Subject: Balancing machine for motor repair shops

Hello,

We supply equipment to shops that rewind motors and repair pumps and fans. They send rotors away for balancing and lose days each time. We want to offer them a belt-drive dynamic balancing machine that measures both correction planes in one run. We expect to sell 120 a year, in the middle price class.

The rotors weigh up to 90 kg and measure up to 650 mm across. Journals are 12 to 80 mm in diameter and 200 to 900 mm apart. The surface to be driven is 140 to 250 mm across. Motor rotors, typically 220 mm across, should run at 1200 rpm; heavy discs may run slower. The heaviest rotors arrive with up to 10,000 g mm of unbalance and should leave with 1 g mm/kg. A rotor that jumps must not leave its supports, and any rotor must stand still within 30 s of the stop button being pressed.

Rotors come by overhead crane, so the axis should lie 900 to 1100 mm above the floor. One person must be able to reset the machine for another rotor with ordinary hand tools. The stop button belongs 0.6 to 1.7 m above the floor.

The machine itself may take 1.8 m by 1 m of floor and weigh 900 kg with a rotor on it. It must stand on a plain concrete floor without being fixed down. The control and measuring equipment has to pass a door 800 mm wide and 2 m high. Supply is 400 V three-phase with neutral, fused at 16 A; there is no compressed air. The shops are dry but dusty, up to 35 °C.

Our builder is an ordinary machine-tool firm with machining, grinding, sheet metal, welding, printing and painting. Foundries, forges, moulders, extruders, stampers and gear cutters are all within reach.

Regards,
Purchasing, workshop equipment

# The design

**What the rotors ask of the machine**

- Weight: 90 kg puts 441 N on each support when the centre of gravity lies midway.
- Unbalance: 10,000 g mm at 1200 rpm (125.7 rad/s) gives 158 N, perhaps all at one support. I rate each support for 500 N.
- Signal: 1 g mm/kg on 90 kg is 90 g mm, or 1.4 N at 1200 rpm. That small force governs the supports and the drive.
- Inertia: a motor rotor has about ½ × 90 × 0.11² = 0.54 kg m²; a 650 mm disc has 4.75 kg m². The disc governs stopping.

**Measuring without disturbing the rotor**

1. *Stiff supports.* Soft supports need calibrating for every rotor, which is wrong for a repair shop. Stiff ones measure force directly, provided that their resonance is far above running speed.

2. *Belt from below.* The belt drive asked for suits a repair shop: an end shaft would need an adapter for each rotor. If 1 kg of it sits 0.05 mm off centre, it adds 50 g mm, over half the allowance. A flat belt needs only a round surface. It comes from below, because an arm above would stand in the crane's way.

3. *One-piece measuring frames.* Each frame is a 40 mm S355 plate, cut so that its upper part stands on two webs 22 thick and 106 long. Bolted leaf springs could slip by microns, which is the size of the movement itself.
   - Stiffness is 2 × 12EI/L³ = 150 N/µm.
   - With 45 kg of rotor and about 35 kg of moving frame, resonance is about 218 Hz, against 20 Hz running speed. The error from it is (20/218)², under 1%.
   - Webs 10 thick would give 67 Hz and about 9% error.
   - A preloaded piezo transducer sits between an anvil on the fixed part and a lug on the moving part.

**Holding journals from 12 to 80 mm on one axis**

4. *Two 90 mm rollers per support, 92 mm between centres.* The 2 mm gap lets a 12 mm journal rest on both. That journal is the hard case for load: 511 N a roller from the rotor's weight, against 262 N at 80 mm. Two 6002 bearings carry each roller. The 80 mm journal is the hard case for lifting: it leaves one roller at 441 × 46/85 = 239 N, above the 158 N expected.

5. *Carriage on a self-locking M12 screw.* It travels from -42 to +47 mm; the journals need -12 to +37. The screw hangs downwards into a nut turned by a star knob, so nothing rises towards the journal. A scale on the post shows the setting.

6. *Arches that swing back.* They clear the crane's path, then latch over the journals. Their hold-down bars carry two rollers, and a brass finger for journals under 23 mm.

**Fitting the drive under a 650 mm rotor**

7. *Axis 598 mm above the bed.* The front corner of the notch in the drive plate's top lies 365 mm from the axis, so a rotor of 325 mm radius clears it by 40. An axis 552 above the bed would just touch. Bed and feet add 410, which puts the axis at 1008 mm.

8. *1.5 kW motor, 150 mm pulley.* At 1200 rpm a 250 mm surface needs 1200 × 252/152 = 1990 motor rpm, or 71 Hz from the inverter. Peak torque at a 224 mm surface is 21.6 N m, which stops the big disc in 25 s from about 1075 rpm, allowing for the motor's weaker torque above 50 Hz. A 0.55 kW motor would allow only about 400 rpm.

9. *Three idlers in slots.* An M10 screw, reached from the operator's side, tensions the belt.

**Moving heavy supports by hand**

10. *Cast-iron bed with two T-slots.* It is 1340 long, ribbed, with 16 mm walls. A welded bed would need many ribs fitted and the same machining; at 120 a year a pattern is justified.

11. *Fixed chain and sprocket.* One turn of the 22-tooth sprocket moves a pedestal 279 mm. A screw of 4 mm pitch would need 148 turns for the left pedestal's full travel of 593. Two M12 bolts clamp each pedestal.

**Keeping electronics and operator apart from the rotor**

12. *Separate cabinet on castors.* At the widest setting the machine is 1560 mm long; a 550 mm cabinet on its end would exceed 1.8 m. Two filtered fans feed it, and the braking resistor sits outside, which keeps most of its heat out.

13. *Controlled stop.* The stop button brakes through the inverter, then drops the contactor at standstill or after 30 s. The computer limits each rotor to a speed from which it stops in 25 s. A trip also acts at 80% of the force that would lift a journal.

**How the pieces are made**

- Bed, pedestal bases and feet: sand-cast iron, then machined. The bed's lifting-hole bosses run up to the deck, which feeds them as they freeze.
- Frames and arches: flame-cut plate, milled. The frames are stress-relieved before milling.
- Drive plate and feet: cut and welded, with their common sole machined afterwards.
- Rollers: hardened 100Cr6, bore and tread ground in one holding so that they run true.
- Shafts, screws and idlers: turned; blocks, carriages and forks: milled. These quantities do not justify forging dies.
- Cabinet: laser-cut, folded 1.5 mm sheet with a 3 mm floor, welded and powder-coated.
- Bought: motor, belt, chain, sprockets, bearings, bushes, transducers, levers, track rollers, castors, computer and switchgear.

**Order of assembly**

1. Fit feet, slot blocks and chain to the bed.
2. Build the drive aside, lower it and bolt it down.
3. Build each pedestal complete with frame, transducer, carriage and stops; lower it onto the chain and bolt it.
4. Lay in the calibration rotor with its belt hung over it, lay the belt round the idlers and pulley, and fit the pulley guard.
5. Fit the arches.
6. Build the cabinet, wire it through its open back and hang the rear door last.
7. Level, test earthing and trips, and calibrate.

**Check against the brief**

- Both planes in one run: a transducer in each frame and a photocell feed one measuring board. The software that separates the planes is not in the model yet; it must be written, then tested with trial weights.
- Rotor of 90 kg: met. Even with its 883 N and 400 N of belt pull all on one support, a 12 mm journal puts 1283 × 51/44 = 1487 N on a roller, whose two 6002 bearings take 5.7 kN at rest; supports are laid out for 100 kg.
- 650 mm across: met, even over the drive plate (730).
- Journals 12 to 80 mm: met (10 to 90).
- Spacing 200 to 900 mm: met (154 to 1032 between roller centres).
- Driven surface 140 to 250 mm: one belt is intended for 120 to 300; to be tested at both ends.
- 1200 rpm: met by calculation for motor rotors. The 650 mm disc is held to roughly 700 to 1150 rpm at full braking torque, depending on its driven diameter.
- Arriving unbalance: met for the heaviest rotors with their weight midway, 158 N against the trip at 191 N. Lighter or lopsided ones need a slow first run.
- Residual 1 g mm/kg: to be tested, also on a 90 kg disc at the lowest speed it is held to; at 700 rpm the 1.4 N shrinks to 1.4 × (700/1200)² = 0.5 N.
- Stop within 30 s: 25 s calculated; to be tested. Full braking needs 191 N of belt pull from strands at about 200 N, so an oily belt may slip; the motor then stops first, the contactor drops and the rotor coasts. Before release the inverter's braking torque must be cut to what an oily belt carries, and the computer's speed limit set from stops measured with one, which slows the heavy discs further.
- Rotor retained: arches provided; impact to be tested.
- Axis height: met, 1008 mm. Stop button: met, 1123 mm.
- Floor space: 1560 by 809 mm without the rotor's guard; open until that is laid out. No floor fixing: met, four levelling feet; 158 N of unbalance is about 2% of the machine's weight, far below iron's friction on concrete.
- Mass: estimated 750 kg with a rotor but without its guard; to be weighed with both.
- Door: met; the cabinet is 670 mm over the resistor and 1665 high.
- Supply: met, 2 kW at 400 V, about 4 A a phase against the 16 A fuse, no air.
- Dust and 35 °C: inlets filtered; heating to be tested.
- Resetting by one person: knobs, levers, keys and spanners suffice; time to be tested.
- Middle price: not costed; the cost at 120 a year has to be worked out, and you have to name the price it must meet.

Weak spots I do not accept: only the pulley has a guard, so rotor and belt lie open. After a mains failure, or if the cabinet's rear door is opened or the braking resistor overheats, the rotor coasts unbraked. Before release the machine must get its own guard round rotor and belt, which lets the drive start only when shut and stays locked, even without power, until the rotor stands still. Its strength against flung parts, and the room it takes from floor and crane, have to be worked out. The model does not yet have this guard and its lock, nor the reduced braking torque and the speed limit set for an oily belt, nor the software that separates the planes.

Weak spots I accept: the cabinet does not keep out water, and the rollers need oil before each run.

design.py (build123d, millimetres) builds the pieces and their assembly, and ends with product, the parts list, where each made piece names the folder of its shop programs. Its other words: bodies: what moves as one, the first standing still; joins: how the copies of a body hold; joints: a tree, each at 0 in the pose drawn; stops: copies that meet at the end of a range; couples: gears, screws, belts and cables; order: each copy with the way it comes from, and how far; show: about six seconds of the product at work; carries: the load of its use; yearly: how many are made in a year; spec: the ratings, loads, sizes and flows of such a product; drives: what moves each axis; tools: tool points with their payload; harnesses: wires and cables with their ends, holds and runs, cut to length. Part 1 of 7:

FILE: design.py
"""Belt-drive hard-bearing balancing machine for rotors to 100 kg, with its measuring cabinet."""
import math

from build123d import *


RIGHT, LEFT, BACK, FRONT, UP, DOWN = (1, 0, 0), (-1, 0, 0), (0, 1, 0), (0, -1, 0), (0, 0, 1), (0, 0, -1)
BOTH = (-1, 1)
CUT = Mode.SUBTRACT
DRAFT, LEAD_IN = 1, 0.5  # degrees on cast walls; chamfer at the mouth of a seat
CAST_EDGE, WAY_EDGE, PLATE_EDGE, SHEET_EDGE = 1.5, 0.5, 0.5, 0.3  # broken edges: where a cut face meets the cast skin, along the bed's ways, on plate and on sheet
PRESS, UNDERCUT, UNDERCUT_W = 0.03, 0.3, 1.5  # a ground pin's oversize in a reamed seat; relief for the wheel at its shoulder

# Bed
FOOT_H, FOOT_D, FOOT_BASE_H, FOOT_CAP_H, TOMMY_D, TOMMY_SINK, TOMMY_Z, TOMMY_DEPTH = 110, 146, 52, 55, 12, 18, 18, 20
FOOT_THREAD, FOOT_PITCH, FOOT_NECK, FOOT_BOSS, FOOT_RELIEF, FOOT_BORE, FOOT_STUD = 48, 2, 45, 32, 5, 34, 40
FOOT_HUB, FOOT_SKIRT, FOOT_LOCK_Z, FOOT_LOCK_L = 37, 61, 12, 16  # radii of the cap's hollow; a brass-tipped screw locks the levelling thread
BED_L, BED_W, BED_H = 1340, 490, 300
BED_TOP = FOOT_H + BED_H
BED_WAIST, BAND_H, FLANGE_W, FLANGE_H, FLANGE_ROOT = 466, 48, 530, 33, 50
CHANNEL_W, CHANNEL_FLAT, CHANNEL_MOUTH, CHANNEL_DEPTH = 330, 318, 338, 22
BED_WALL, BED_DECK, RIB, RIB_X, RIB_START, RIB_WINDOW, RIB_WINDOW_Z = 16, 22, 13, (-390, -130, 130, 390), 15, (220, 90), 135
SLOT_Y, SLOT_THROAT, SLOT_ROOM, SLOT_LIP, SLOT_DEPTH = 205, 14, 24, 18.5, 28  # T-slot 14, DIN 650
SLING_X, SLING_Z, SLING_D = 485, 103, 50
SLING_BOSS_D, SLING_BOSS_H, EARTH_X, EARTH_Z, EARTH_BOSS_D, EARTH_BOSS_H = 90, 10, -600, 110, 30, 6
FOOT_X, FOOT_Y, FLANGE_SINK = 585, 250, 17
FEET = [(i * FOOT_X, j * FOOT_Y) for i in BOTH for j in BOTH]
FLANGE_HOLES = [(i * FOOT_X, j * FOOT_Y) for i in (-1, 0, 1) for j in BOTH]
EARTH_Y = BED_WAIST / 2 + EARTH_BOSS_H
SLOT_BLOCK_L, SLOT_BLOCK_HEAD, SLOT_BLOCK_NECK = 30, (22, 8), SLOT_THROAT - 0.3  # the head has the section of DIN 508

# Traverse: roller chain 08B, ISO 606
CHAIN_PITCH, CHAIN_ROLLER, CHAIN_INNER, CHAIN_PLATE, CHAIN_LINKS = 12.7, 8.51, 7.75, 11.8, 99
SPROCKET_TEETH = 22
SPROCKET_R = SPROCKET_TEETH * CHAIN_PITCH / (2 * math.pi)
SHAFT_D, SHAFT_Z, SHAFT_OUT, SHAFT_SQUARE, SQUARE_L, SHAFT_PLAY = 20, 30, 68, 14, 20, 0.06
CHAIN_Z = BED_TOP + SHAFT_Z - SPROCKET_R
CHAIN_END = CHAIN_LINKS * CHAIN_PITCH / 2
ANCHOR_X, ANCHOR_T, ANCHOR_W, ANCHOR_H, ANCHOR_FOOT, ANCHOR_POST, ANCHOR_ROUND, ANCHOR_SCREW_Y = 653, 16, 56, 42, 12, 18, 3, 19
CHANNEL_Z, ANCHOR_BACK = BED_TOP - CHANNEL_DEPTH, ANCHOR_X + ANCHOR_T / 2
CHAIN_BOLT_L, CHAIN_NUT_H = 48, 6.8
SPANNER_W, SPANNER_DEPTH = 44, 9  # notch under each chain nut and its lock nut, open to the bed's end, so that a socket goes on

# Pedestals: side -1 is the left one, and u runs outward from a pedestal's inner face
INNER_X = {-1: -113, 1: 331}
AXIS_Y, AXIS_Z = 20, 1008
BASE_U, BASE_W, BASE_H, BASE_CORNER = 138, 480, 147, 3
BASE_RELIEF = [(190, 0), (190, 7), (110, 7), (110, 16)]
BASE_WALL, BASE_END, BASE_DECK, BASE_FILLET, BASE_ROOM, SOLE_H, THRUST_PAD, SPOT_FACE = 12, 16, 25, 8, 360, 54, (44, 6), 2
BASE_TOP, SHAFT_U, BASE_BOLT_U = BED_TOP + BASE_H, BASE_U / 2, 93
KEY_U, KEY_L, KEY_H, KEY_SEAT = (14, 124), 28, 12, 4
BUSH_D, BUSH_L, THRUST_BUSH_L, BUSH_FLANGE, COLLAR_D, COLLAR_L, SPROCKET_PIN_Y = 24, 30, 18, 2, 32, 14, 14
WIPER_U, WIPER_Y, WIPER_W, WIPER_H, OIL_GROOVE_U, OIL_GROOVE_H = (7, 131), (218, 234), 6, 5, (38, 69, 100), 1
SCRAPER_Y, SCRAPER_W, SCRAPER_H, SCRAPER_T, SCRAPER_ROUND = 222, 20, 28, 14, 4  # on both sides of a base, over the front rail
SCRAPER_GAP, SCRAPER_GRIP, SCRAPER_THREAD = 0.2, 9, 10
SCRAPER_Z, SCRAPER_SEATS = SCRAPER_GAP + SCRAPER_H / 2, {-1: 0, 1: BASE_U}
FRAME_SCREW_U, FRAME_SCREW_Y, FRAME_DOWEL_Y, DOWEL_SEAT = 26, (-160, -60, 60, 160), (-110, 110), 16
DIAMOND_SHANK_D, DIAMOND_HEAD_D, DIAMOND_HEAD_L, DIAMOND_LAND, DIAMOND_W = 8.02, 7.96, 15.5, 1.5, 6.4  # takes up nearly 0.1 either way in the distance of the holes

# Measuring frame: y from the rotor's axis, heights from the top of the base
FRAME_T, FRAME_HALF, WEB, SLIT = 40, 218, 22, 6
WEB_Y = FRAME_HALF - WEB
WINDOW_Y, WINDOW_FLOOR, GAP_FLOOR, BEAM_UNDER, BEAM_TOP = (-98, 88), 80, 170, 186, 283
ANVIL_Y, ANVIL_TOP, LUG_Y, LUG_END = 125, 153, (150, 180), 115
POST_T, POST_Y, POST_H, POST_ROOT = 28, (110, 182), 454, 8.5
POST_SLOT_Y, POST_SLOT_W, POST_SLOT_Z = 146, 11, (322, 426)
POST_TOP = BASE_TOP + POST_H
TAG_W, TAG_H, TAG_T, TAG_Z, TAG_SCREW_Z = 16, 30, 1, 162, 10  # the pedestal's number plate
SCALE_W, SCALE_Z, SCALE_SINK, SCALE_JOURNALS, TICK = 12, (304, 396), 1.1, range(10, 91, 5), 0.3  # read at the carriage's lower edge
SENSOR_D, SENSOR_L, SENSOR_Z, LEAD_Z = 24, 16, 135, 176
PILOT_HOLE, PILOT_PLAY, PILOT_L = 8, 0.1, 5  # centres the transducer on the anvil; the preload screw alone clamps it
PRELOAD_L, PRELOAD_PITCH = 50, 1  # 1.5 kN part anvil and lug by 0.036, which a dial gauge reads
COVER_W, COVER_D, COVER_H, COVER_ROOM, COVER_Z, COVER_SCREW_Z, COVER_GLAND = 28, 26, 72, 23.5, 187, (9, 29), 17
EYE_U, EYE_Z, EYE_TAIL, EYE_BLOCK, EYE_T, EYE_SEAT = -103, 985, 26, 20, 16, 28
STAND_U, STAND_Y, STAND_D, STAND_L = 10, 207, 12, 165  # its post and arm, on the left frame's shoulder
STAND_SPIGOT, STAND_RELIEF, STAND_NECK, STAND_THREAD, STAND_TOMMY = 12, 2.5, 6.2, 14, 6  # M8
CROSS_X, CROSS_Y, CROSS_H, CROSS_OFF = (-16, 10), (-10, 34), 24, 18  # the clamp in which they cross
EYE_Y = STAND_Y + CROSS_OFF
CHARGE_D, SIGNAL_D, POWER_D, MAINS_D, CLIP_Z, CLIP_REACH = 3, 5, 8.5, 12, 262, 9  # cables

# Roller carriage and its lift
CARRIAGE_Z, CARRIAGE_H, CARRIAGE_HALF, CARRIAGE_U = 898, 70, 192, (20, 50)
CARRIAGE_LIP, CARRIAGE_WAY, SADDLE_D, SADDLE_Z = 4, (POST_Y[0] - 1, POST_Y[1] + 0.1), 80, 100
CLAMP_Z = CARRIAGE_Z + CARRIAGE_H / 2
CLAMP_NECK = 6  # ends the lift while a diameter of its screw is still in the nut
JOURNAL_D, ROLLER_D, ROLLER_W, ROLLER_Y, ROLLER_EDGE = 60, 90, 20, 46, 4
ROLLER_U = CARRIAGE_U[0] - 1
ROLLER_Z = AXIS_Z - math.sqrt(((JOURNAL_D + ROLLER_D) / 2) ** 2 - ROLLER_Y ** 2)
BEARING_BORE, BEARING_D, BEARING_W, BEARING_RING, BEARING_SEAT = 15, 32, 9, 20.4, 31.99  # ball bearing 6002 in an M7 seat
CLIP_GROOVE_D, CLIP_GROOVE_W, CLIP_T = 33.7, 1.3, 1.2  # circlip DIN 472 for a bore of 32
SPACER_BORE, SPACER_D = BEARING_BORE + 0.2, 20
AXLE_SHORT = 0.3  # an axle ends inside its bearing, so that the washer clamps the rings
ROLLER_RECESS, ROLLER_PIN_D = (ROLLER_W - CLIP_GROOVE_W) / 2 - BEARING_W, 16
LIFT_U, LIFT_M, LIFT_COLLAR_D, LIFT_COLLAR, LIFT_THREAD, KNOB_D, KNOB_H, KNOB_PIN = 28, 12, 24, 16, 104, 78, 40, 9
LIFT_SPIGOT_D, LIFT_SPIGOT, LIFT_PIN, LIFT_RELIEF, LIFT_RELIEF_D, LIFT_CLEAR_D = 8, 18, 3, 4, 9.6, 12.5
LIFT_JOURNAL, LIFT_BUSH_D, LIFT_BUSH_L, LIFT_FLANGE, KNOB_SEAT = 16, 18, 11, 1, 20
KNOB_TOP = BASE_TOP + BEAM_UNDER - LIFT_FLANGE - 0.2
LEVER_ANGLE = {(-1, -1): -57, (-1, 1): 0, (1, -1): 0, (1, 1): 10}

# Safety arch
ARCH_U, ARCH_T, ARCH_PIN_Y, ARCH_LEG, ARCH_TONGUE = 14, 24, 151, 42, 12
FORK_L, FORK_FLOOR, FORK_PIN, FORK_SCREW_Y = 60, 11, 33, 14
LATCH_FLOOR = FORK_PIN - ARCH_LEG / 2  # the shut arch rests here, with its hole in line with the plunger
ARCH_Z = POST_TOP + FORK_PIN
ARCH_KNEE, ARCH_UNDER, ARCH_TOP, ARCH_CROWN, ARCH_OPEN = 25, 70, 106, 92, 92
HINGE_D, HINGE_BUSH_D, PLUNGER_D, PLUNGER_STROKE = 10, 12, 6, 6
FORK_GAP, FORK_SINK, TONGUE_D, TONGUE_RUN_OUT = ARCH_TONGUE + 0.2, 6.8, ARCH_LEG + 24, 12
CHEEK_X = (POST_T + FORK_GAP) / 4
BAR_T, BAR_W, BAR_TOP, BAR_TRAVEL = 12, 32, 1224, (-30, 44)
BAR_WAY, BAR_GROOVE = (BAR_T + 0.1, BAR_W + 0.2), 2
CAP_L, CAP_H, CAP_T, CAP_SCREW_Y, CAP_SINK = 84, 30, 10, 31, 6
CAP_Z = ARCH_Z + (ARCH_UNDER + ARCH_TOP) / 2
KEEPER_D, KEEPER_W, KEEPER_M, KEEPER_STUD = 26, 12, 10, 23  # track roller KR 26
KEEPER_Y, KEEPER_GAP, KEEPER_EYE = 17, 0.5, 9  # the pair closes on journals from 23
FINGER_W, FINGER_T, FINGER_ENDS, FINGER_Z = 12, 5, (-16, 40), 12  # turned end for end about its screw, it holds down thinner ones
KEEPER_Z = AXIS_Z + math.sqrt(((JOURNAL_D + KEEPER_D) / 2 + KEEPER_GAP) ** 2 - KEEPER_Y ** 2)

# Axial stops
ROD_D, ROD_L, ROD_Y, ROD_Z = 20, 190, 32, 808
ROD_SEAT, ROD_PLAY, BLOCK_SLIT = 18, 0.06, 2
BRACKET_T, BRACKET_H, BRACKET_Y, BRACKET_SCREW_Y = 18, 38, (-20, 66), (26, 52)
BLOCK_T, BLOCK_H, BLOCK_Y, PINCH_Y = 40, 38, (-22, 70), 57
STOP_POST_U, STOP_POST_L, STOP_POST_TOP = {-1: 138, 1: 164}, 296, 978
ARM_L, ARM_W, ARM_T, ARM_NOSE, ARM_SLOT = 106, 28, 16, 13, (30, 78)
THRUST_D, THRUST_W, THRUST_M, THRUST_STUD = 32, 14, 12, 25  # track roller KR 32

# The rotor on the machine, with which it is calibrated; places are x
ROTOR_D, ROTOR_ENDS, RIM_X, RIM_T, CORE_X = 224, {-1: -185, 1: 438}, (-38, 289), 34, (14, 229)
ROTOR_COLLAR_D, ROTOR_NECK_D, JOURNAL_X, SHOULDER_R = 80, 64, (-58, 309), 1
DISC_D, DISC_T, DISC_X, DISC_HUB, DISC_BOSS, DISC_BORE = 150, 22, 394, 14, 5, 50
CORE_BORES, CORE_SEAT_L, ROTOR_GRIP = (72, 68), 50, 0.07  # stepped shrink seats
WEIGHT_CIRCLE, WEIGHT_HOLES, WEIGHT_THREAD = 120, 12, 16  # M8 for the trial weights in two planes
SPOT_X, SPOT_D, SPOT_DEPTH, SPOT_ANGLES = 155, 6, 3, (128, 136, 144, 152)  # drilled to correct its own unbalance

# Belt drive: places are (y, z)
PLATE_X, PLATE_T, PLATE_Y, PLATE_TOP, SOLE_EDGE = 110, 30, (-272, 486), 683, 1.5
PLATE_FACE = PLATE_X + PLATE_T
NOTCH_Y, NOTCH_Z, NOTCH_R = (-147, 272), 590, 90
TAB_L, TAB_W, TAB_T, TAB_Y, TAB_BOLT = 62, 110, 15, 190, 34
MOTOR, PULLEY_D, PULLEY_W, PULLEY_CROWN = (380, 578), 150, 40, 0.5  # crown to ISO 22
MOTOR_FLANGE, MOTOR_SPIGOT, MOTOR_CIRCLE, MOTOR_SHAFT_D, MOTOR_SHAFT_L = 200, 130, 165, 24, 50  # IEC 90 B5
KEYWAY = (8, 3.3)  # DIN 6885
MOTOR_L, MOTOR_COWL, MOTOR_D, MOTOR_ENTRY = 285, 103, 196, (42, 110, -51)
MOTOR_BOLTS = [(i * MOTOR_CIRCLE / 2 * math.sqrt(0.5), j * MOTOR_CIRCLE / 2 * math.sqrt(0.5)) for i in BOTH for j in BOTH]
IDLER_D, IDLER_L, IDLER_X, IDLER_SLOT = 64, 46, 160, 13
IDLER_RECESS, IDLER_SPACER, IDLER_TAIL, IDLER_THREAD, AXLE_COLLAR, AXLE_FLATS = 4, 15, 17, 22, 32, 27
IDLER_SEAT = IDLER_RECESS + 2 * BEARING_W + IDLER_SPACER
IDLERS = {"tension": ((-232, 516), 0, (-18, 105)), "front guide": ((-68, 568), -30, (-110, 45)), "rear guide": ((203, 566), 37, (-90, 8))}  # place, slope and ends of the slot
BELT_X, BELT_W, BELT_T = 188, 30, 2
GUIDE_END, GUIDE_STOP = -45, (11, 12)  # a screw head, so far past that place and beside the slot, stops the rear guide's washer before belt meets belt
EYE_BOLT_Y = 110  # in the notch: with a strop round the motor the drive hangs level
GUIDE_BLOCK_X, KEY_PLAY = (-154, 106), 0.05  # from the rear clamp bolt
SKID_X, SKID_Y, SKID_H, SKID_LIP, SKID_SCREW_X = (-160, 82), (136, 162), 18, (188, 5), (16, 48)  # x from the plate's face; edge and thickness of the lip
SKID_SEAT = (-PLATE_T - 2, TAB_L + 2)
BUMPER_X, BUMPER_H = (-54, SKID_X[1]), 20  # two lugs of the skid stop the pedestals 7 short of the idlers' axles and 16 short of the idlers
GUARD_Y, GUARD_H, GUARD_DEPTH, GUARD_FLANGE = (-112, 86), 172, 80, 18  # round the pulley, from its axis
GUARD_SLOT_Z, GUARD_SLOT_W, GUARD_SLOT_L = (-80, 3.5), 11, 68  # for the belt's two strands
GUARD_SCREWS = [(y, j * (GUARD_H / 2 + 10)) for y in (-50, 60) for j in BOTH]
GUARD_HOLES = [(PLATE_T, MOTOR[0] + y, MOTOR[1] - BED_TOP + z) for y, z in GUARD_SCREWS]

# Belt take-up, on the motor's side of the drive plate: x runs back from the tension axle, y down, z off the plate
TENSION = IDLERS["tension"][0]
TAKE_UP_W, TAKE_UP_T, TAKE_UP_H, TAKE_UP_LUG, TAKE_UP_REACH = 28, 4, 16.5, (36, 50), 40
TAKE_UP_TENON, TENON_H, TAKE_UP_AXIS, TAKE_UP_L = (14, 43), 6, (30, 8.5), 160  # the tenon runs to the slide's end, so that the screw beside it can't cock it
ABUTMENT_X, ABUTMENT_Y, ABUTMENT_SCREWS, ABUTMENT_SINK = (-12, 15), (15, 56), [(-5, 48), (8, 48)], 6
HEAD_ROOM, HEAD_ROOM_W, SHANK_ROOM = (-8, 2.5), 21, 10.4  # window and groove of the abutment
ABUTMENT_HOLES = [(0, TENSION[0] + x, TENSION[1] - BED_TOP - y) for x, y in ABUTMENT_SCREWS]

# Cabinet: its own x runs along the front, y from the front to the back
CABINET = Location((-507, -789, 0), (0, 0, 82))
CAB_W, CAB_D, CAB_H, CASTOR_H = 550, 470, 1600, 65
CAB_TOP = CASTOR_H + CAB_H
SHEET, FLOOR_T, FLANGE = 1.5, 3, 20
CAB_IN = CAB_W - 2 * SHEET
OPENING_W, SEAM, PANEL_DEPTH, DOOR_DEPTH = 480, 3, 15, 22
BEZEL_Z, SWITCH_Z, DRAWER_Z, DOOR_Z = (1272, 1604), (1041, 1189), (879, 956), (201, 794)
REAR_DOOR_Z, REAR_LAP, KNUCKLE_OFF, KNUCKLE_L, KNUCKLE_Z = (200, 1460), 15, 8, 29.5, (360, 1300)
REAR_W, REAR_H, REAR_FACE, REAR_OPEN = OPENING_W + 2 * REAR_LAP, REAR_DOOR_Z[1] - REAR_DOOR_Z[0] + 2 * REAR_LAP, CAB_D + PANEL_DEPTH, 186
KNUCKLE = (REAR_W / 2 + KNUCKLE_OFF, CAB_D + KNUCKLE_OFF)
DOOR_PIN_L, KNUCKLE_THREAD = 30, 12  # shoulder screws, whose heads keep the door from being lifted off
DOOR_TUBE, DOOR_TUBE_WALL, DOOR_TUBE_R, SEAL_T = 10, 1, 2, 5  # a frame stiffens the rear door and carries its seal
DOOR_FRAME = (REAR_W - 4 * SHEET - DOOR_TUBE, REAR_H - 4 * SHEET - DOOR_TUBE)
VENT_X, VENT_Z, VENT_L, VENT_ROWS, VENT_PITCH, FILTER_W, FILTER_H, FILTER_INSET = (-105, 0, 105), 800, 80, 12, 10, 360, 150, 12  # air outlet, level with the inverter's exhaust
FILTER_STUDS = [(i * (FILTER_W / 2 - FILTER_INSET), j * (FILTER_H / 2 - FILTER_INSET)) for i in BOTH for j in BOTH]
INTERLOCK, INTERLOCK_X, MAGNET_X, INTERLOCK_Z, INTERLOCK_STUD = (25, 88, 13), -255, -224, 600, 39  # coded magnetic switch of the rear door
VENT_STUDS = [(x, VENT_Z + z) for x, z in FILTER_STUDS]
MAGNET_STUDS, INTERLOCK_STUDS = [[(x, INTERLOCK_Z + j * INTERLOCK_STUD) for j in BOTH] for x in (MAGNET_X, INTERLOCK_X)]
WINDOW_W, WINDOW_H, SCREEN_W, SCREEN_H, MONITOR_BACK = 424, 295, 408, 255, 55
CONTROL_Z, CONTROL_PITCH, CONTROL_HOLE, LEGEND_Z = 1123, 96, 22.5, 1154  # 22 mm devices, IEC 60947-5-1
KEY_NOTCH_W, KEY_NOTCH_ACROSS, KEY_NOTCH_PLAY = 3.2, 24.1, 0.2  # that standard's notch for the lug that keeps a device from turning
POT_PEG_Y, POT_PEG_HOLE = 8.5, 3  # the same for the potentiometer
NAMEPLATE_W, NAMEPLATE_H, NAMEPLATE_T, NAMEPLATE_Z = 492, 77, 1, 122
STUD_X, STUD_INSET = 230, 30
PANEL_STUDS = [(i * STUD_X, z) for lo, hi in (BEZEL_Z, SWITCH_Z) for i in BOTH for z in (lo + STUD_INSET, hi - STUD_INSET)]
PIVOT_X, PIVOT_Y, PIVOT_WASHER, DOOR_OPEN = 227, 11, 1.6, 99
PIVOTS = [(z - up * SEAM, up) for z, up in zip(DOOR_Z, BOTH)]
CASTOR_X, CASTOR_Y, CASTOR_TRAIL, WHEEL_D = 233, 195, 14, 40
CASTORS = [(i * CASTOR_X, CAB_D / 2 + j * CASTOR_Y) for i in BOTH for j in BOTH]
SHELF_Z, SHELF_Y, TRAY_W, TRAY_D, TRAY_H = 880, (25, 440), 450, 280, 30
SLIDE_X, SLIDE_H, SLIDE_L, SLIDE_TRAVEL, SLIDE_SCREW_Y = 180, 12.7, 250, 180, (25, 215)
SLIDE_SCREWS = [(i * SLIDE_X, SHELF_Y[0] + y) for i in BOTH for y in SLIDE_SCREW_Y]
PC_SHELF_Z, PC_SHELF_Y, CATCH_X, CATCH_SCREW_Y = 480, (28, 238), 212, (42, 62)
PC_SCREWS = [(i * 140, j * 70) for i in BOTH for j in BOTH]
VESA = [(i * 50, j * 50) for i in BOTH for j in BOTH]  # VESA 100
BOARD_L, BOARD_W, BOARD_T, BOARD_CORNER, BOARD_Y, STANDOFF_H = 160, 100, 1.6, 2, 360, 10
BOARD_SCREWS = [(i * (BOARD_L / 2 - 5), j * (BOARD_W / 2 - 5)) for i in BOTH for j in BOTH]
BOARD_Z = SHELF_Z - SHEET + STANDOFF_H
HOOD, HOOD_FLANGE, HOOD_GATE, HOOD_GATES = (272, 148, 70), 18, 24, {"feed": (-1, 336), "board": (-1, 383), "signal": (1, 420)}  # side and y at which cables enter
HOOD_STUDS = [(i * (HOOD[0] / 2 + 11), BOARD_Y) for i in BOTH]
SHIELD, SHIELD_Y, SHIELD_GAP = (340, 170), 350, PANEL_DEPTH - SHEET  # a bright sheet and an air gap keep the inverter's exhaust off the shelf under the board
SHIELD_Z, SHIELD_STUDS = SHELF_Z - SHEET - SHIELD_GAP, [(i * 150, j * 70) for i in BOTH for j in BOTH]
CABLE_WAY_X, CABLE_WAY, CABLE_WAY_R = 226, (70, 120), 15  # through the drawer shelf
PULL_D, PC_W, MONITOR_BULGE, KEYBOARD_D = 30, 320, 220, 135
LOCK_X, LOCK_Z, LOCK_D, LOCK_FLATS, LOCK_GRIP = -222, 1000, 16, 14, PANEL_DEPTH + SHEET
CAM_W, CAM_T, CAM_LAND, CAM_RAMP = 16, 3, 3, 2
BARREL_END = 0.2 - LOCK_GRIP - CAM_T
FAN_Z, FAN_T, GRILLE, GRILLE_T, GRILLE_SEAT, MAT_D = 1562, 25, 124, 10, 4, 116  # the upper fan blows filtered air past the monitor and down over the measuring board to the outlet
DRIVE_FAN = (CAB_W / 2, 372, 300)  # the lower one blows it up past the inverter
FAN_SCREWS = [(i * 52.5, j * 52.5) for i in BOTH for j in BOTH]
INLET_Z, MAINS_X, MOTOR_GLAND_X, SIGNAL_X = 110, -190, -100, (80, 130, 180)

# Switchgear: x and z from the middle of the mounting plate, as seen through the rear door
GEAR_Y, GEAR_Z, GEAR_W, GEAR_H, GEAR_T, GEAR_SCREW_X, GEAR_SCREW_Z = 260, 500, 440, 570, 4, 205, 265
BULKHEAD_WINDOW, BULKHEAD_CORNER, CABLE_SLOT_W, CABLE_SLOT_Z = (370, 490), 6.5, 20, (476, 628)  # the mounting plate covers the window; the computer's cables pass the slot
GEAR_FACE, WIRE_OFF, MOTOR_OFF = GEAR_Y + GEAR_T, 24, 110  # the terminals stand so far off the plate
DIN_L, DIN_H, DIN_X, DIN_Z, DIN_SCREW_X = 330, 7.5, 20, (-65, -235), 155  # DIN rail 35 x 7.5, IEC 60715
RAIL_UNITS = {  # rail, x, width, height, depth, poles
    "Drive breaker": (0, -115, 54, 82, 70, 3), "Control breaker": (0, -55, 36, 82, 70, 2), "Contactor": (0, 5, 45, 78, 88, 5), "Safety relay": (0, 45, 35, 78, 96, 7),
    "Power supply": (0, 105, 40, 78, 90, 4), "Control terminals": (0, 145, 24, 48, 42, 4), "Fan terminals": (1, -115, 24, 48, 42, 4), "Earth terminals": (1, -55, 48, 48, 42, 8),
    "Door terminals": (1, 5, 24, 48, 42, 4), "Computer terminals": (1, 45, 18, 48, 42, 3), "Monitor terminals": (1, 145, 18, 48, 42, 3)}
SHOULDER, END_STOP = 0.7, 6  # share of a device's depth at which its terminal screws lie; width of a terminal strip's end stop
POWER_Z, POWER_H, POWER_TAB = 180, 150, 85
POWER_UNITS = {  # x, width, depth, and the rows of terminals underneath: x from the unit's middle, off the plate, poles, pitch
    "Mains filter": (-95, 80, 60, {"line": (-20, WIRE_OFF, 4, 8), "load": (20, WIRE_OFF, 3, 8)}),
    "Inverter": (25, 120, 145, {"line": (-40, WIRE_OFF, 4, 8), "control": (0, WIRE_OFF, 8, 5), "safety": (40, WIRE_OFF, 4, 5),
                                "motor": (20, MOTOR_OFF, 4, 8), "brake": (-30, MOTOR_OFF, 3, 8)})}
DUCT, DUCT_L, DUCT_WALL, DUCT_PITCH, DUCT_SCREW = 40, 340, 1.5, 20, 150
RISER_X, DUCT_Z = -175, (30, -160)
DUCT_X, RISER_Z = RISER_X + (DUCT + DUCT_L) / 2, DUCT_Z[1] + (DUCT_L - DUCT) / 2
GEAR_SCREWS = [(x, POWER_Z + j * POWER_TAB) for x, *_ in POWER_UNITS.values() for j in BOTH]
DIN_SCREWS = [(DIN_X + i * DIN_SCREW_X, z) for z in DIN_Z for i in BOTH]
DUCT_SCREWS = [*[(DUCT_X + i * DUCT_SCREW, z) for z in DUCT_Z for i in BOTH], *[(RISER_X, RISER_Z + j * DUCT_SCREW) for j in BOTH]]

# Braking resistor, upright outside the right wall: heights from the two bushes by which its leads pass the wall
RESISTOR = (CAB_W / 2, 385, 810)
CAGE_W, CAGE_DEPTH, CAGE_OFF, CAGE_Z, LEAD_BOX_Z = 92, 120, 12, (30, 420), (-30, 30)
CAGE_FOOT, CAGE_FOOT_T, LEAD_BUSH_D, LEAD_BUSH_L, LEAD_BUSHES = 24, 2, 14, 8, {"switch": -25, "power": 25}
THERMAL_POLES = (2, 5)  # the thermal switch's terminals in its bush, and their pitch
RESISTOR_SCREWS = [(i * 20, z) for i in BOTH for z in (LEAD_BOX_Z[0] - CAGE_FOOT / 2, CAGE_Z[1] + CAGE_FOOT / 2)]

# Wiring in the cabinet's axes
WALL, BACK_WALL, ISOLATOR, ISOLATOR_BODY = CAB_IN / 2, CAB_D - SHEET, (CAB_W / 2, 350, 660), (66, 64, 60)
ISOLATOR_PLATE_T, ISOLATOR_POLES, ISOLATOR_THREAD = 6, (5, 12), 11  # terminals for L1, L2, L3, N and PE, and their pitch
ISOLATOR_SCREWS = [(i * 24, j * 24) for i in BOTH for j in BOTH]
CONTACT_H, CONTACT_DEPTH, CONTACT_ROW, SOCKET_L = 42, 46, 28, 14
PORT = {"C13": (25.4, 17.4, 17), "HDMI": (14, 4.6, 9), "USB-A": (12.5, 5.1, 12)}  # IEC 60320 C14, HDMI type A, USB type A
PC_PORTS = {"mains": ("C13", 62, 25), "video": ("HDMI", 17, 55), "board": ("USB-A", -23, 55), "keyboard": ("USB-A", -58, 55)}  # in the computer's left side
MONITOR_PORTS, MONITOR_PORT_Y = {"C13": -125, "HDMI": -85}, 40  # under the monitor's bulge
EARTH_STUDS = {  # foot, axis, and the copy that it is welded to
    "outside": ((-10, CAB_D, INLET_Z), BACK, "Inlet panel-1"), "floor": ((55, 380, CASTOR_H + FLOOR_T), UP, "Cabinet floor-1"),
    "wall": ((WALL, 425, 1250), LEFT, "Cabinet wall-1"), "shelf": ((-130, 110, PC_SHELF_Z - SHEET), DOWN, "Computer shelf-1"),
    "front door": ((-170, SHEET, 330), BACK, "Front door-1"), "rear door": ((190, REAR_FACE - SHEET, 1080), FRONT, "Rear door-1"),
    "side": ((WALL, 170, 1163), LEFT, "Cabinet wall-1"), "controls": ((130, SHEET, 1163), BACK, "Switch panel-1")}
STUD_FLANGE, LUG_T, TIE_W, TIE_H = 1, 1, 25, 5
SIDE_WALL, CONTROL_TIE_Z, FAN_TIE_Z, INLET_TIE_Z, SIGNAL_TIE_OFF = {-1: "Cabinet shell-1", 1: "Cabinet wall-1"}, 1065, 1535, 185, 45
LANE_Z = (680, 825, 970, 1115)
LANES = {  # the side wall that each cable climbs, its y, and the heights of its ties
    "mains": (-1, 290, (250, 350, 450)), "feed": (-1, 284, (640, 735, 825)), "keyboard": (-1, 314, (*LANE_Z[:3], 1080)), "board": (-1, 340, LANE_Z[:2]), "video": (-1, 366, LANE_Z),
    "monitor": (-1, 392, (290, 420, 550, *LANE_Z)), "motor": (-1, 430, (350,)), "door": (-1, 454, (275, 420)),
    "control": (1, 335, (970, 1095, 1220, 1345, 1470)), "signal": (1, 454, (280, 425, 570, 715, 860)),
    "supply": (1, 290, (170, 280, 390, 500)), "brake": (1, 410, (590, 720))}
SUPPLY_TIE_X = (-100, 40, 180)  # the mains cord crosses the floor on its own
LEVELS = {  # the height at which a cable runs along the wall of its lane, and the y of its ties in turn
    "video low": (560, (215, 310)), "board low": (586, (175, 285)), "keyboard low": (612, (130, 225)),
    "video top": (1204, (300, 190, 80)), "monitor top": (1230, (340, 212, 85)), "keyboard top": (1150, (235,)), "control side": (CONTROL_TIE_Z, (270, 170, 70))}
TIES = {  # foot, normal, the way of the cable, and the copy that it sticks to
    **{f"{lane} {z}": ((i * WALL, y, z), (-i, 0, 0), UP, SIDE_WALL[i]) for lane, (i, y, heights) in LANES.items() for z in heights},
    **{f"{level} {y}": ((i * WALL, y, z), (-i, 0, 0), FRONT, SIDE_WALL[i]) for level, (z, places) in LEVELS.items() for i in [LANES[level.split()[0]][0]] for y in places},
    **{f"{lane} front": ((x, SHEET, LEVELS[f"{lane} top"][0]), BACK, RIGHT, SIDE_WALL[-1]) for lane, x in (("video", -165), ("monitor", -175))},
    "keyboard loop": ((-WALL, 155, 1080), RIGHT, DOWN, SIDE_WALL[-1]), "loom": ((WALL, 320, 820), LEFT, UP, SIDE_WALL[1]),
    "fan side": ((WALL, 400, FAN_TIE_Z), LEFT, FRONT, SIDE_WALL[1]), "fan": ((170, BACK_WALL, FAN_TIE_Z), FRONT, LEFT, "Fan panel-1"),
    **{name: ((x, BACK_WALL, INLET_TIE_Z), FRONT, RIGHT, "Inlet panel-1") for name, x in (
        ("door corner", -190), ("door sill", -60), *[(f"signal inlet {n}", x + SIGNAL_TIE_OFF) for n, x in enumerate(SIGNAL_X, 1)])},
    **{name: ((x, y, SHELF_Z), UP, along, "Drawer shelf-1") for name, x, y, along in (
        *[(f"{cable} shelf", 172 * side, y, LEFT) for cable, (side, y) in HOOD_GATES.items()], ("lead 1", 115, 418, LEFT), ("lead 2", 115, 375, FRONT), ("lead 3", 30, 302, LEFT))},
    **{f"supply floor {x}": ((x, LANES["supply"][1], CASTOR_H + FLOOR_T), UP, RIGHT, "Cabinet floor-1") for x in SUPPLY_TIE_X},
    "riser": ((-RISER_X, GEAR_FACE, GEAR_Z + 210), BACK, UP, "Mounting plate-1"),
    "tray": ((-70, 245, SHELF_Z + SLIDE_H + SHEET), UP, RIGHT, "Drawer tray-1"),
    **{f"panel {k}": (((k + 0.5) * CONTROL_PITCH, SHEET, CONTROL_TIE_Z), BACK, LEFT, "Switch panel-1") for k in (1, 0, -1, -2)}}

# Standard fasteners
PITCH = {3: 0.5, 4: 0.7, 5: 0.8, 6: 1, 8: 1.25, 10: 1.5, 12: 1.75, 14: 2, 16: 2}
TAP_DRILL = {3: 2.5, 4: 3.3, 5: 4.2, 6: 5, 8: 6.8, 10: 8.5, 12: 10.2, 14: 12, 16: 14}
CAP_HEAD = {4: (7, 3), 5: (8.5, 4), 6: (10, 5), 8: (13, 6), 10: (16, 8), 12: (18, 10)}  # ISO 4762: head, key
PAN_HEAD = {3: (5.6, 2.4), 4: (8, 3.1)}  # ISO 7045: head, height
SUNK_HEAD, SCREW_TIP, THUMB_L = 8.96, 2, 14  # ISO 10642: head of M4; pad of a tipped screw; shank of a thumb screw M5
LOCK_OUT, LOCK_T = {4: 7, 5: 9, 6: 10, 8: 13, 10: 16, 12: 18}, {4: 0.5, 5: 0.6, 6: 0.7, 8: 0.8, 10: 1, 12: 1.1}  # serrated lock washers
WEDGE_T = 2.5  # a pair of wedge-locking washers
BOLT_HOLE = 13.5  # ISO 273, for M12
ANCHOR_THREAD, EARTH_THREAD, KEY_THREAD, ABUTMENT_THREAD, GUARD_THREAD, EYE_BOLT_THREAD, AXLE_THREAD, STOP_POST_THREAD = 15, 13, 12, 12, 16, 24, 13, 20  # depths


# ---------------------------------------------------------------- places

def mid(ends):
    return (ends[0] + ends[1]) / 2


def span(ends):
    return ends[1] - ends[0]


def at(point, z=UP, x=None):
    """A place whose z axis points along z."""
    return Location(Plane(origin=point, z_dir=z, x_dir=x or (BACK if abs(z[0]) > 0.5 else RIGHT)))


def ped(side, u, y, z):
    """A point on a pedestal."""
    return INNER_X[side] + side * u, AXIS_Y + y, z


def facing(side, u, y, z):
    """A place on a pedestal whose x axis points outward."""
    return at(ped(side, u, y, z), UP, (side, 0, 0))


def arch(side, x, y, z):
    """A point beside the middle plane of an arch; both arches face the same way."""
    return INNER_X[side] + side * ARCH_U + x, AXIS_Y + y, z


def shaft(side, y):
    """A point on a traverse shaft."""
    return INNER_X[side] + side * SHAFT_U, y, BED_TOP + SHAFT_Z


def sprocket_way(side):
    """From a sprocket's axis through the tooth gap that holds the nearest chain roller."""
    turn = math.remainder(-CHAIN_END - shaft(side, 0)[0], CHAIN_PITCH) / SPROCKET_R
    return math.sin(turn), 0, -math.cos(turn)


def hanging(angle):
    """The way a lever points, in degrees from straight down toward the back."""
    return 0, math.sin(math.radians(angle)), -math.cos(math.radians(angle))


def carriage_edge(journal):
    """The height of a carriage's lower edge above the base, at which a journal of this diameter lies on the machine's axis."""
    return AXIS_Z - math.sqrt(((journal + ROLLER_D) / 2) ** 2 - ROLLER_Y ** 2) - ROLLER_Z + CARRIAGE_Z - BASE_TOP


def thrust(side, z):
    """A point on the axis of an axial stop's roller."""
    return ROTOR_ENDS[side] + side * (THRUST_D / 2 + 0.1), AXIS_Y, z


def take_up(x, y, z, way=UP):
    """A place on the belt take-up."""
    return at((PLATE_X, *TENSION), LEFT) * at((x, y, z), way)


def cab(point, z=UP, x=None):
    return CABINET * at(point, z, x)


def cab_point(*point):
    return tuple((CABINET * Location(point)).position)


def cab_way(way):
    return tuple(Vector(cab_point(*way)) - CABINET.position)


def on_plate(x, z, off=WIRE_OFF):
    """A point before the mounting plate, in the cabinet's axes."""
    return -x, GEAR_FACE + off, GEAR_Z + z


def gear(x, z, off=0, way=LEFT):
    """A place on the mounting plate."""
    return cab(on_plate(x, z, off), BACK, way)


def in_rear_door(x, z, off=0, way=RIGHT):
    """A place on the inner face of the rear door."""
    return cab((x, REAR_FACE - SHEET - off, z), FRONT, way)


def control(k, y=0):
    """The place of the k-th control from the middle of the switch panel."""
    return cab((k * CONTROL_PITCH, y, CONTROL_Z), FRONT)


# ---------------------------------------------------------------- features

def outline(points, plane):
    """A sketch through the points; a third number is that corner's radius."""
    with BuildSketch(plane) as sketch:
        Polygon(*[p[:2] for p in points], align=None)
        for radius in sorted({p[2] for p in points if len(p) > 2}):
            fillet([v for v in sketch.vertices() if any(p[2:] == (radius,) and math.dist(p[:2], (v.X, v.Y)) < 1e-4 for p in points)], radius)
    return sketch.sketch


def prism(points, plane, depth, mode=Mode.ADD):
    extrude(outline(points, plane), depth, dir=plane.z_dir, mode=mode)


def turned(points, mode=Mode.ADD):
    """Revolves (radius, z) points about z."""
    revolve(outline(points, Plane.XZ), Axis.Z, mode=mode)


def mirrored(half):
    """A whole outline from its right half."""
    return [*half, *[(-p[0], *p[1:]) for p in reversed(half)]]


def rounded(x, y, radius):
    return [(x[0], y[0], radius), (x[1], y[0], radius), (x[1], y[1], radius), (x[0], y[1], radius)]


def about(size, centre=0):
    return centre - size / 2, centre + size / 2


def row(count, pitch, centre=0):
    return [centre + (k - (count - 1) / 2) * pitch for k in range(count)]


def lean(height):
    """How far a cast wall leans over its height."""
    return height * math.tan(math.radians(DRAFT))


def block(x, y, z, mode=Mode.ADD):
    with Locations((mid(x), mid(y), mid(z))):
        Box(abs(span(x)), abs(span(y)), abs(span(z)), mode=mode)


def rounds(d, points, way, length, mode=Mode.ADD):
    with Locations(*[at(p, way) for p in points]):
        Cylinder(d / 2, length, align=(Align.CENTER, Align.CENTER, Align.MIN), mode=mode)


def disc(d, z0, z1, mode=Mode.ADD):
    rounds(d, [(0, 0, z0)], UP, z1 - z0, mode)


def holes(d, points, way, depth):
    rounds(d, points, way, depth, CUT)


def tapped(m, points, way, depth):
    """Blind threads, drilled three pitches deeper."""
    holes(TAP_DRILL[m], points, way, depth + 3 * PITCH[m])
    holes(m, points, way, depth)


def countersink(d, point, way):
    with Locations(at(point, way)):
        Cone(d / 2, 1, d / 2 - 1, align=(Align.CENTER, Align.CENTER, Align.MIN), mode=CUT)


def slots(width, lines, plane, depth, mode=CUT):
    """Round-ended slots, each between two centres."""
    with BuildSketch(plane) as sketch:
        for a, b in lines:
            with Locations(((a[0] + b[0]) / 2, (a[1] + b[1]) / 2)):
                SlotCenterToCenter(math.dist(a, b), width, rotation=math.degrees(math.atan2(b[1] - a[1], b[0] - a[0])))
    extrude(sketch.sketch, depth, dir=plane.z_dir, mode=mode)


def hexagon(flats, z0, z1, mode=Mode.ADD):
    with BuildSketch(Plane.XY.offset(z0)) as sketch:
        RegularPolygon(flats / 2, 6, major_radius=False)
    extrude(sketch.sketch, z1 - z0, mode=mode)


def folded(path, t=SHEET):
    """The section of a sheet whose middle follows the path round square bends of inner radius t."""
    ways = [(Vector(b) - Vector(a)).normalized() for a, b in zip(path, path[1:])]
    sides = {1: [], -1: []}
    for point, before, after in zip(path, [Vector(), *ways], [*ways, Vector()]):
        turn = before.cross(after).Z
        for side, edge in sides.items():
            corner = Vector(point) + Vector(UP).cross(before + after) * (side * t / 2)
            edge.append((corner.X, corner.Y, t if turn * side > 0 else 2 * t) if turn else (corner.X, corner.Y))
    return sides[-1] + sides[1][::-1]


def pan(w, h, depth, t=SHEET):
    """A sheet with its face on z = 0 and four flanges folded down, relieved at the corners."""
    for plane, across, along in ((Plane.XZ, w, h), (Plane.YZ, h, w)):
        edge, length = (across - t) / 2, along - 4 * t - 0.5
        prism(folded([(-edge, -depth), (-edge, -t / 2), (edge, -t / 2), (edge, -depth)], t), plane.offset(-length / 2), length)


def break_rims(size, t=SHEET, seam=None):
    """Breaks both edges of each cut that a sheet has so far; a butt seam, at that y, stays square."""
    cuts = [face for face in faces() if 2 * face.area < t * face.outer_wire().length and round(face.center().Y, 3) != seam]
    if size:
        chamfer([edge for face in cuts for edge in face.edges() if abs(edge.length - t) > 1e-4], size)


def break_plate():
    """Breaks the edges round the two outer faces of a plate that lies across x, but for its sole."""
    sides = edges().group_by(Axis.X)
    chamfer([edge for edge in sides[0] + sides[-1] if edge.center().Z > 0.1], PLATE_EDGE)


def pierce(d, places, t=SHEET):
    """Holes through a sheet whose face is z = 0."""
    holes(d, [(x, y, 0) for x, y in places], DOWN, t)


def keyed_holes(places, plane=Plane.XY):
    """Notched holes for 22 mm devices, through a sheet whose face lies in the plane."""
    with BuildSketch(plane) as sketch, Locations(*places):
        Circle(CONTROL_HOLE / 2)
        Rectangle(KEY_NOTCH_W, KEY_NOTCH_ACROSS - CONTROL_HOLE / 2, align=(Align.CENTER, Align.MIN))
    extrude(sketch.sketch, -SHEET, mode=CUT)


def key_lug():
    """On the barrel of a 22 mm device, in the notch of its hole."""
    block(about(KEY_NOTCH_W - 2 * KEY_NOTCH_PLAY), (0, KEY_NOTCH_ACROSS - CONTROL_HOLE / 2 - KEY_NOTCH_PLAY), (KEY_NOTCH_PLAY - SHEET, 0))


# ---------------------------------------------------------------- bed

def bed_body(stock=0):
    """Flange, waist and band, with stock on the sole and the top."""
    band, half = BED_H - BAND_H, BED_L / 2 + lean(BED_H + stock)
    prism(mirrored([(FLANGE_W / 2, -stock), (FLANGE_W / 2, FLANGE_H, 4), (BED_WAIST / 2, FLANGE_ROOT, 8), (BED_WAIST / 2, band, 6), (BED_W / 2, band, 4),
                    (BED_W / 2 - lean(BAND_H + stock), BED_H + stock)]), Plane.YZ.offset(-half), 2 * half)
    prism(mirrored([(half, -stock), (BED_L / 2 - lean(stock), BED_H + stock)]), Plane.XZ.offset(-FLANGE_W), 2 * FLANGE_W, Mode.INTERSECT)  # draft on the ends and the band
    fillet([e for e in edges() if abs(e.center().X) > BED_L / 4 and 0.1 < e.center().Z < BED_H - 0.1], 3)

def bed_rooms():
    """The bays between the ribs, open below and joined by windows"""
    ceiling, side = BED_H - CHANNEL_DEPTH - BED_DECK, BED_WAIST / 2 - BED_WALL
    ends = [-BED_L / 2 + BED_WALL, *[x + j * RIB / 2 for x in RIB_X for j in BOTH], BED_L / 2 - BED_WALL]
    with BuildPart() as rooms:
        for bay in zip(ends[::2], ends[1::2]):
            prism(rounded(bay, (-side, side), 16), Plane.XY, ceiling)
        for i in BOTH:  # the boss round each lifting hole runs up to the deck, which feeds it as the casting freezes
            for j in BOTH:
                with BuildSketch(Plane(at((i * SLING_X, j * side, mid((SLING_Z, BED_H))), (0, -j, 0)))) as boss:
                    SlotCenterToCenter(BED_H - SLING_Z, SLING_BOSS_D + 2 * SLING_BOSS_H, rotation=90)
                extrude(boss.sketch, SLING_BOSS_H, taper=45, mode=CUT)
        fillet(rooms.edges().group_by(Axis.Z)[-1], 10)
        prism(rounded((ends[0], ends[-1]), (-side, side), 16), Plane.XY, RIB_START)
        extrude(outline(rounded(about(2 * (ends[-1] + CAST_EDGE)), about(2 * (side + CAST_EDGE)), 16 + CAST_EDGE), Plane.XY), CAST_EDGE, taper=45)
        prism(rounded(about(RIB_WINDOW[0]), about(RIB_WINDOW[1], RIB_WINDOW_Z), 40), Plane.YZ.offset(ends[1]), ends[-2] - ends[1])
    return rooms.part


def earth_boss(stock=0):
    """On the bed's rear wall"""
    with Locations(at((EARTH_X, BED_WAIST / 2, EARTH_Z), BACK)):
        Cone(EARTH_BOSS_D / 2 + EARTH_BOSS_H, EARTH_BOSS_D / 2 - stock, EARTH_BOSS_H + stock, align=(Align.CENTER, Align.CENTER, Align.MIN))


def spanner_notches():
    """Their outlines run out past the ends of the bed."""
    return [rounded(sorted((i * ANCHOR_BACK, i * (ANCHOR_BACK + SPANNER_W))), about(SPANNER_W), 6.5) for i in BOTH]


def bed_chamfers():
    """Round the sole and the top, and at the channel's ends: the section that each takes off, its axis and its length."""
    def corner(u, v, out_u, out_v):
        return [(u + out_u * a * CAST_EDGE, v + out_v * b * CAST_EDGE) for a, b in ((-3, 2), (2, 2), (2, -3))]

    sides = [(FLANGE_W / 2, 0, -1), (BED_W / 2 - lean(BAND_H), BED_H, 1)]
    ends = [(FLANGE_W, 0, -1), (BED_W, BED_H, 1), (CHANNEL_FLAT, BED_H - CHANNEL_DEPTH, 1)]
    return [*[(corner(j * y, z, j, up), "X", BED_L + 2 * lean(BED_H)) for y, z, up in sides for j in BOTH],
            *[(corner(z, i * (BED_L / 2 + lean(BED_H - z)), up, i), "Y", width) for width, z, up in ends for i in BOTH]]


def channel_section():
    mouth = CHANNEL_MOUTH / 2
    return mirrored([(CHANNEL_W / 2, BED_H - CHANNEL_DEPTH, 6), (mouth, BED_H - WAY_EDGE), (mouth + 2 * WAY_EDGE, BED_H + WAY_EDGE)])


def t_slot_section(side):
    room, throat = SLOT_ROOM / 2, SLOT_THROAT / 2
    half = [(room, SLOT_DEPTH), (room, SLOT_LIP), (throat, SLOT_LIP), (throat, WAY_EDGE), (throat + 2 * WAY_EDGE, -WAY_EDGE)]
    return [(side * SLOT_Y + y, BED_H - depth) for y, depth in mirrored(half)]


def make_bed():
    deck, length = BED_H - CHANNEL_DEPTH, BED_L + 2 * lean(BED_H)
    end, grooves = Plane.YZ.offset(-length / 2), [channel_section(), *map(t_slot_section, BOTH)]
    with BuildPart() as bed:
        bed_body()
        earth_boss()
        add(bed_rooms(), mode=CUT)
        holes(SLING_D, [(i * SLING_X, -BED_W / 2, SLING_Z) for i in BOTH], BACK, BED_W)
        for cut in grooves:
            prism(cut, end, length, CUT)
        for cut, axis, reach in bed_chamfers():
            prism(cut, (Plane.YZ if axis == "X" else Plane.ZX).offset(-reach / 2), reach, CUT)
        for notch in spanner_notches():
            prism(notch, Plane.XY.offset(deck - SPANNER_DEPTH), SPANNER_DEPTH, CUT)
            extrude(outline(notch, Plane.XY.offset(deck - PLATE_EDGE)), CAST_EDGE, taper=-45, mode=CUT)
        for mouth in (*grooves, mirrored([(SPANNER_W / 2, deck - SPANNER_DEPTH), (SPANNER_W / 2, deck)])):  # chamfers where the cuts run out at the ends
            for i in BOTH:
                extrude(outline(mouth, Plane.YZ.offset(BED_L / 2 - PLATE_EDGE)).rotate(Axis.Z, 90 - 90 * i), CAST_EDGE, dir=(i, 0, 0), taper=-45, mode=CUT)
        holes(16, [(x, y, 0) for x, y in FLANGE_HOLES], UP, FLANGE_ROOT)  # M16 for the feet and for jacking
        for x, y in FLANGE_HOLES:
            countersink(FLANGE_SINK, (x, y, 0), UP)
        tapped(8, [(i * ANCHOR_X, j * ANCHOR_SCREW_Y, deck) for i in BOTH for j in BOTH], DOWN, ANCHOR_THREAD)
        tapped(6, [(EARTH_X, EARTH_Y, EARTH_Z)], FRONT, EARTH_THREAD)
    return bed.part


def foot_base_hollow():
    """Cast into the underside, so that the foot stands on its rim"""
    return [(0, 0), (43, 0), (40, 28, 10), (0, 28)]


def make_foot_base():
    r, boss, neck, top = FOOT_D / 2, FOOT_THREAD / 2, FOOT_NECK / 2, FOOT_BASE_H + FOOT_BOSS
    with BuildPart() as foot:
        turned([(0, 0), (r - 3, 0, 8), (r - 1, FOOT_BASE_H, 3), (neck, FOOT_BASE_H), (neck, FOOT_BASE_H + FOOT_RELIEF), (boss, FOOT_BASE_H + FOOT_RELIEF), (boss, top - 2), (boss - 2, top), (0, top)])
        turned(foot_base_hollow(), CUT)
        for x, y, _ in (RIGHT, BACK, LEFT, FRONT):  # for a tommy bar
            holes(TOMMY_D, [(x * r, y * r, TOMMY_Z)], (-x, -y, 0), TOMMY_DEPTH)
            countersink(TOMMY_SINK, (x * r, y * r, TOMMY_Z), (-x, -y, 0))
    return foot.part


def foot_cap_hollow():
    """Cast between the hub and the skirt"""
    return [(FOOT_HUB, 0), (FOOT_SKIRT, 0), (FOOT_SKIRT - 2, 36, 8), (FOOT_HUB + 2, 36, 8)]


def make_foot_cap():
    r, bore, relief = FOOT_D / 2, FOOT_THREAD / 2, FOOT_BORE - FOOT_RELIEF
    with BuildPart() as cap:
        turned([(bore, 0), (r, 0, 3), (r, FOOT_CAP_H, 6), (8, FOOT_CAP_H), (8, FOOT_BORE), (bore + 0.5, FOOT_BORE), (bore + 0.5, relief), (bore, relief)])  # M16 for the stud
        turned(foot_cap_hollow(), CUT)
        holes(8, [(0, 0, FOOT_LOCK_Z)], LEFT, r)
        holes(9, [(-r, 0, FOOT_LOCK_Z)], RIGHT, r - mid((FOOT_HUB, FOOT_SKIRT)))  # the lock screw passes the skirt and runs in the hub
    return cap.part


def make_slot_block():
    """A long T-nut whose neck rises into the keyway of the pedestal, which carries it along"""
    (head, under), top = SLOT_BLOCK_HEAD, SLOT_LIP + KEY_SEAT - 1
    with BuildPart() as nut:
        block(about(SLOT_BLOCK_L), about(head), (-under, 0))
        chamfer(nut.edges().filter_by(Axis.Z), 1.5)
        block(about(SLOT_BLOCK_L), about(SLOT_BLOCK_NECK), (0, top))
        disc(12, -under, top, CUT)
    return nut.part


def make_guide_block(stock=0):
    """The drive's rear T-nut, whose long ground neck squares it to the bed; the flanks have stock until they are ground"""
    (head, under), neck = SLOT_BLOCK_HEAD, about(SLOT_THROAT - KEY_PLAY + 2 * stock)
    with BuildPart() as guide:
        block(GUIDE_BLOCK_X, about(head), (-under, 0))
        chamfer(guide.edges().filter_by(Axis.Z), 1.5)
        block(GUIDE_BLOCK_X, neck, (0, SLOT_LIP - 1))
        block((-PLATE_T - TAB_BOLT, TAB_L - TAB_BOLT), neck, (0, SLOT_LIP + KEY_SEAT - 1))  # rises into the keyway of plate and foot
        disc(12, -under, SLOT_LIP + KEY_SEAT, CUT)
    return guide.part


def make_chain_anchor():
    with BuildPart() as anchor:
        prism(mirrored([(ANCHOR_W / 2, 0), (ANCHOR_W / 2, ANCHOR_FOOT), (ANCHOR_POST / 2, ANCHOR_FOOT, ANCHOR_ROUND), (ANCHOR_POST / 2, ANCHOR_H, ANCHOR_ROUND)]), Plane.YZ.offset(-ANCHOR_T / 2), ANCHOR_T)
        holes(9, [(0, j * ANCHOR_SCREW_Y, 0) for j in BOTH], UP, ANCHOR_FOOT)
        holes(8.5, [(-ANCHOR_T / 2, 0, CHAIN_Z - CHANNEL_Z)], RIGHT, ANCHOR_T)
    return anchor.part


def make_chain_bolt():
    with BuildPart() as bolt:
        block(about(11), about(11.3), (-5.5, 9))
        disc(8, 9, CHAIN_BOLT_L)
        holes(4.5, [(0, -6, 0)], BACK, 12)
    return bolt.part


def make_chain():
    pins, inner = [k * CHAIN_PITCH - CHAIN_END for k in range(CHAIN_LINKS + 1)], CHAIN_INNER / 2
    with BuildSketch() as link:
        with Locations((0, 0), (CHAIN_PITCH, 0)):
            Circle(CHAIN_PLATE / 2)
        with Locations((CHAIN_PITCH / 2, 0)):
            Rectangle(CHAIN_PITCH, 8.5)
    plate = extrude(link.sketch, 0.9, both=True)
    with BuildPart() as chain:
        with Locations(*[at((x, j * (inner + (0.9 if k % 2 else 2.7)), 0), BACK) for k, x in enumerate(pins[:-1]) for j in BOTH]):
            add(plate)
        rounds(CHAIN_ROLLER, [(x, -inner, 0) for x in pins[1:-1]], BACK, CHAIN_INNER)
        rounds(4.45, [(x, -8.5, 0) for x in pins], BACK, 17)
    return chain.part
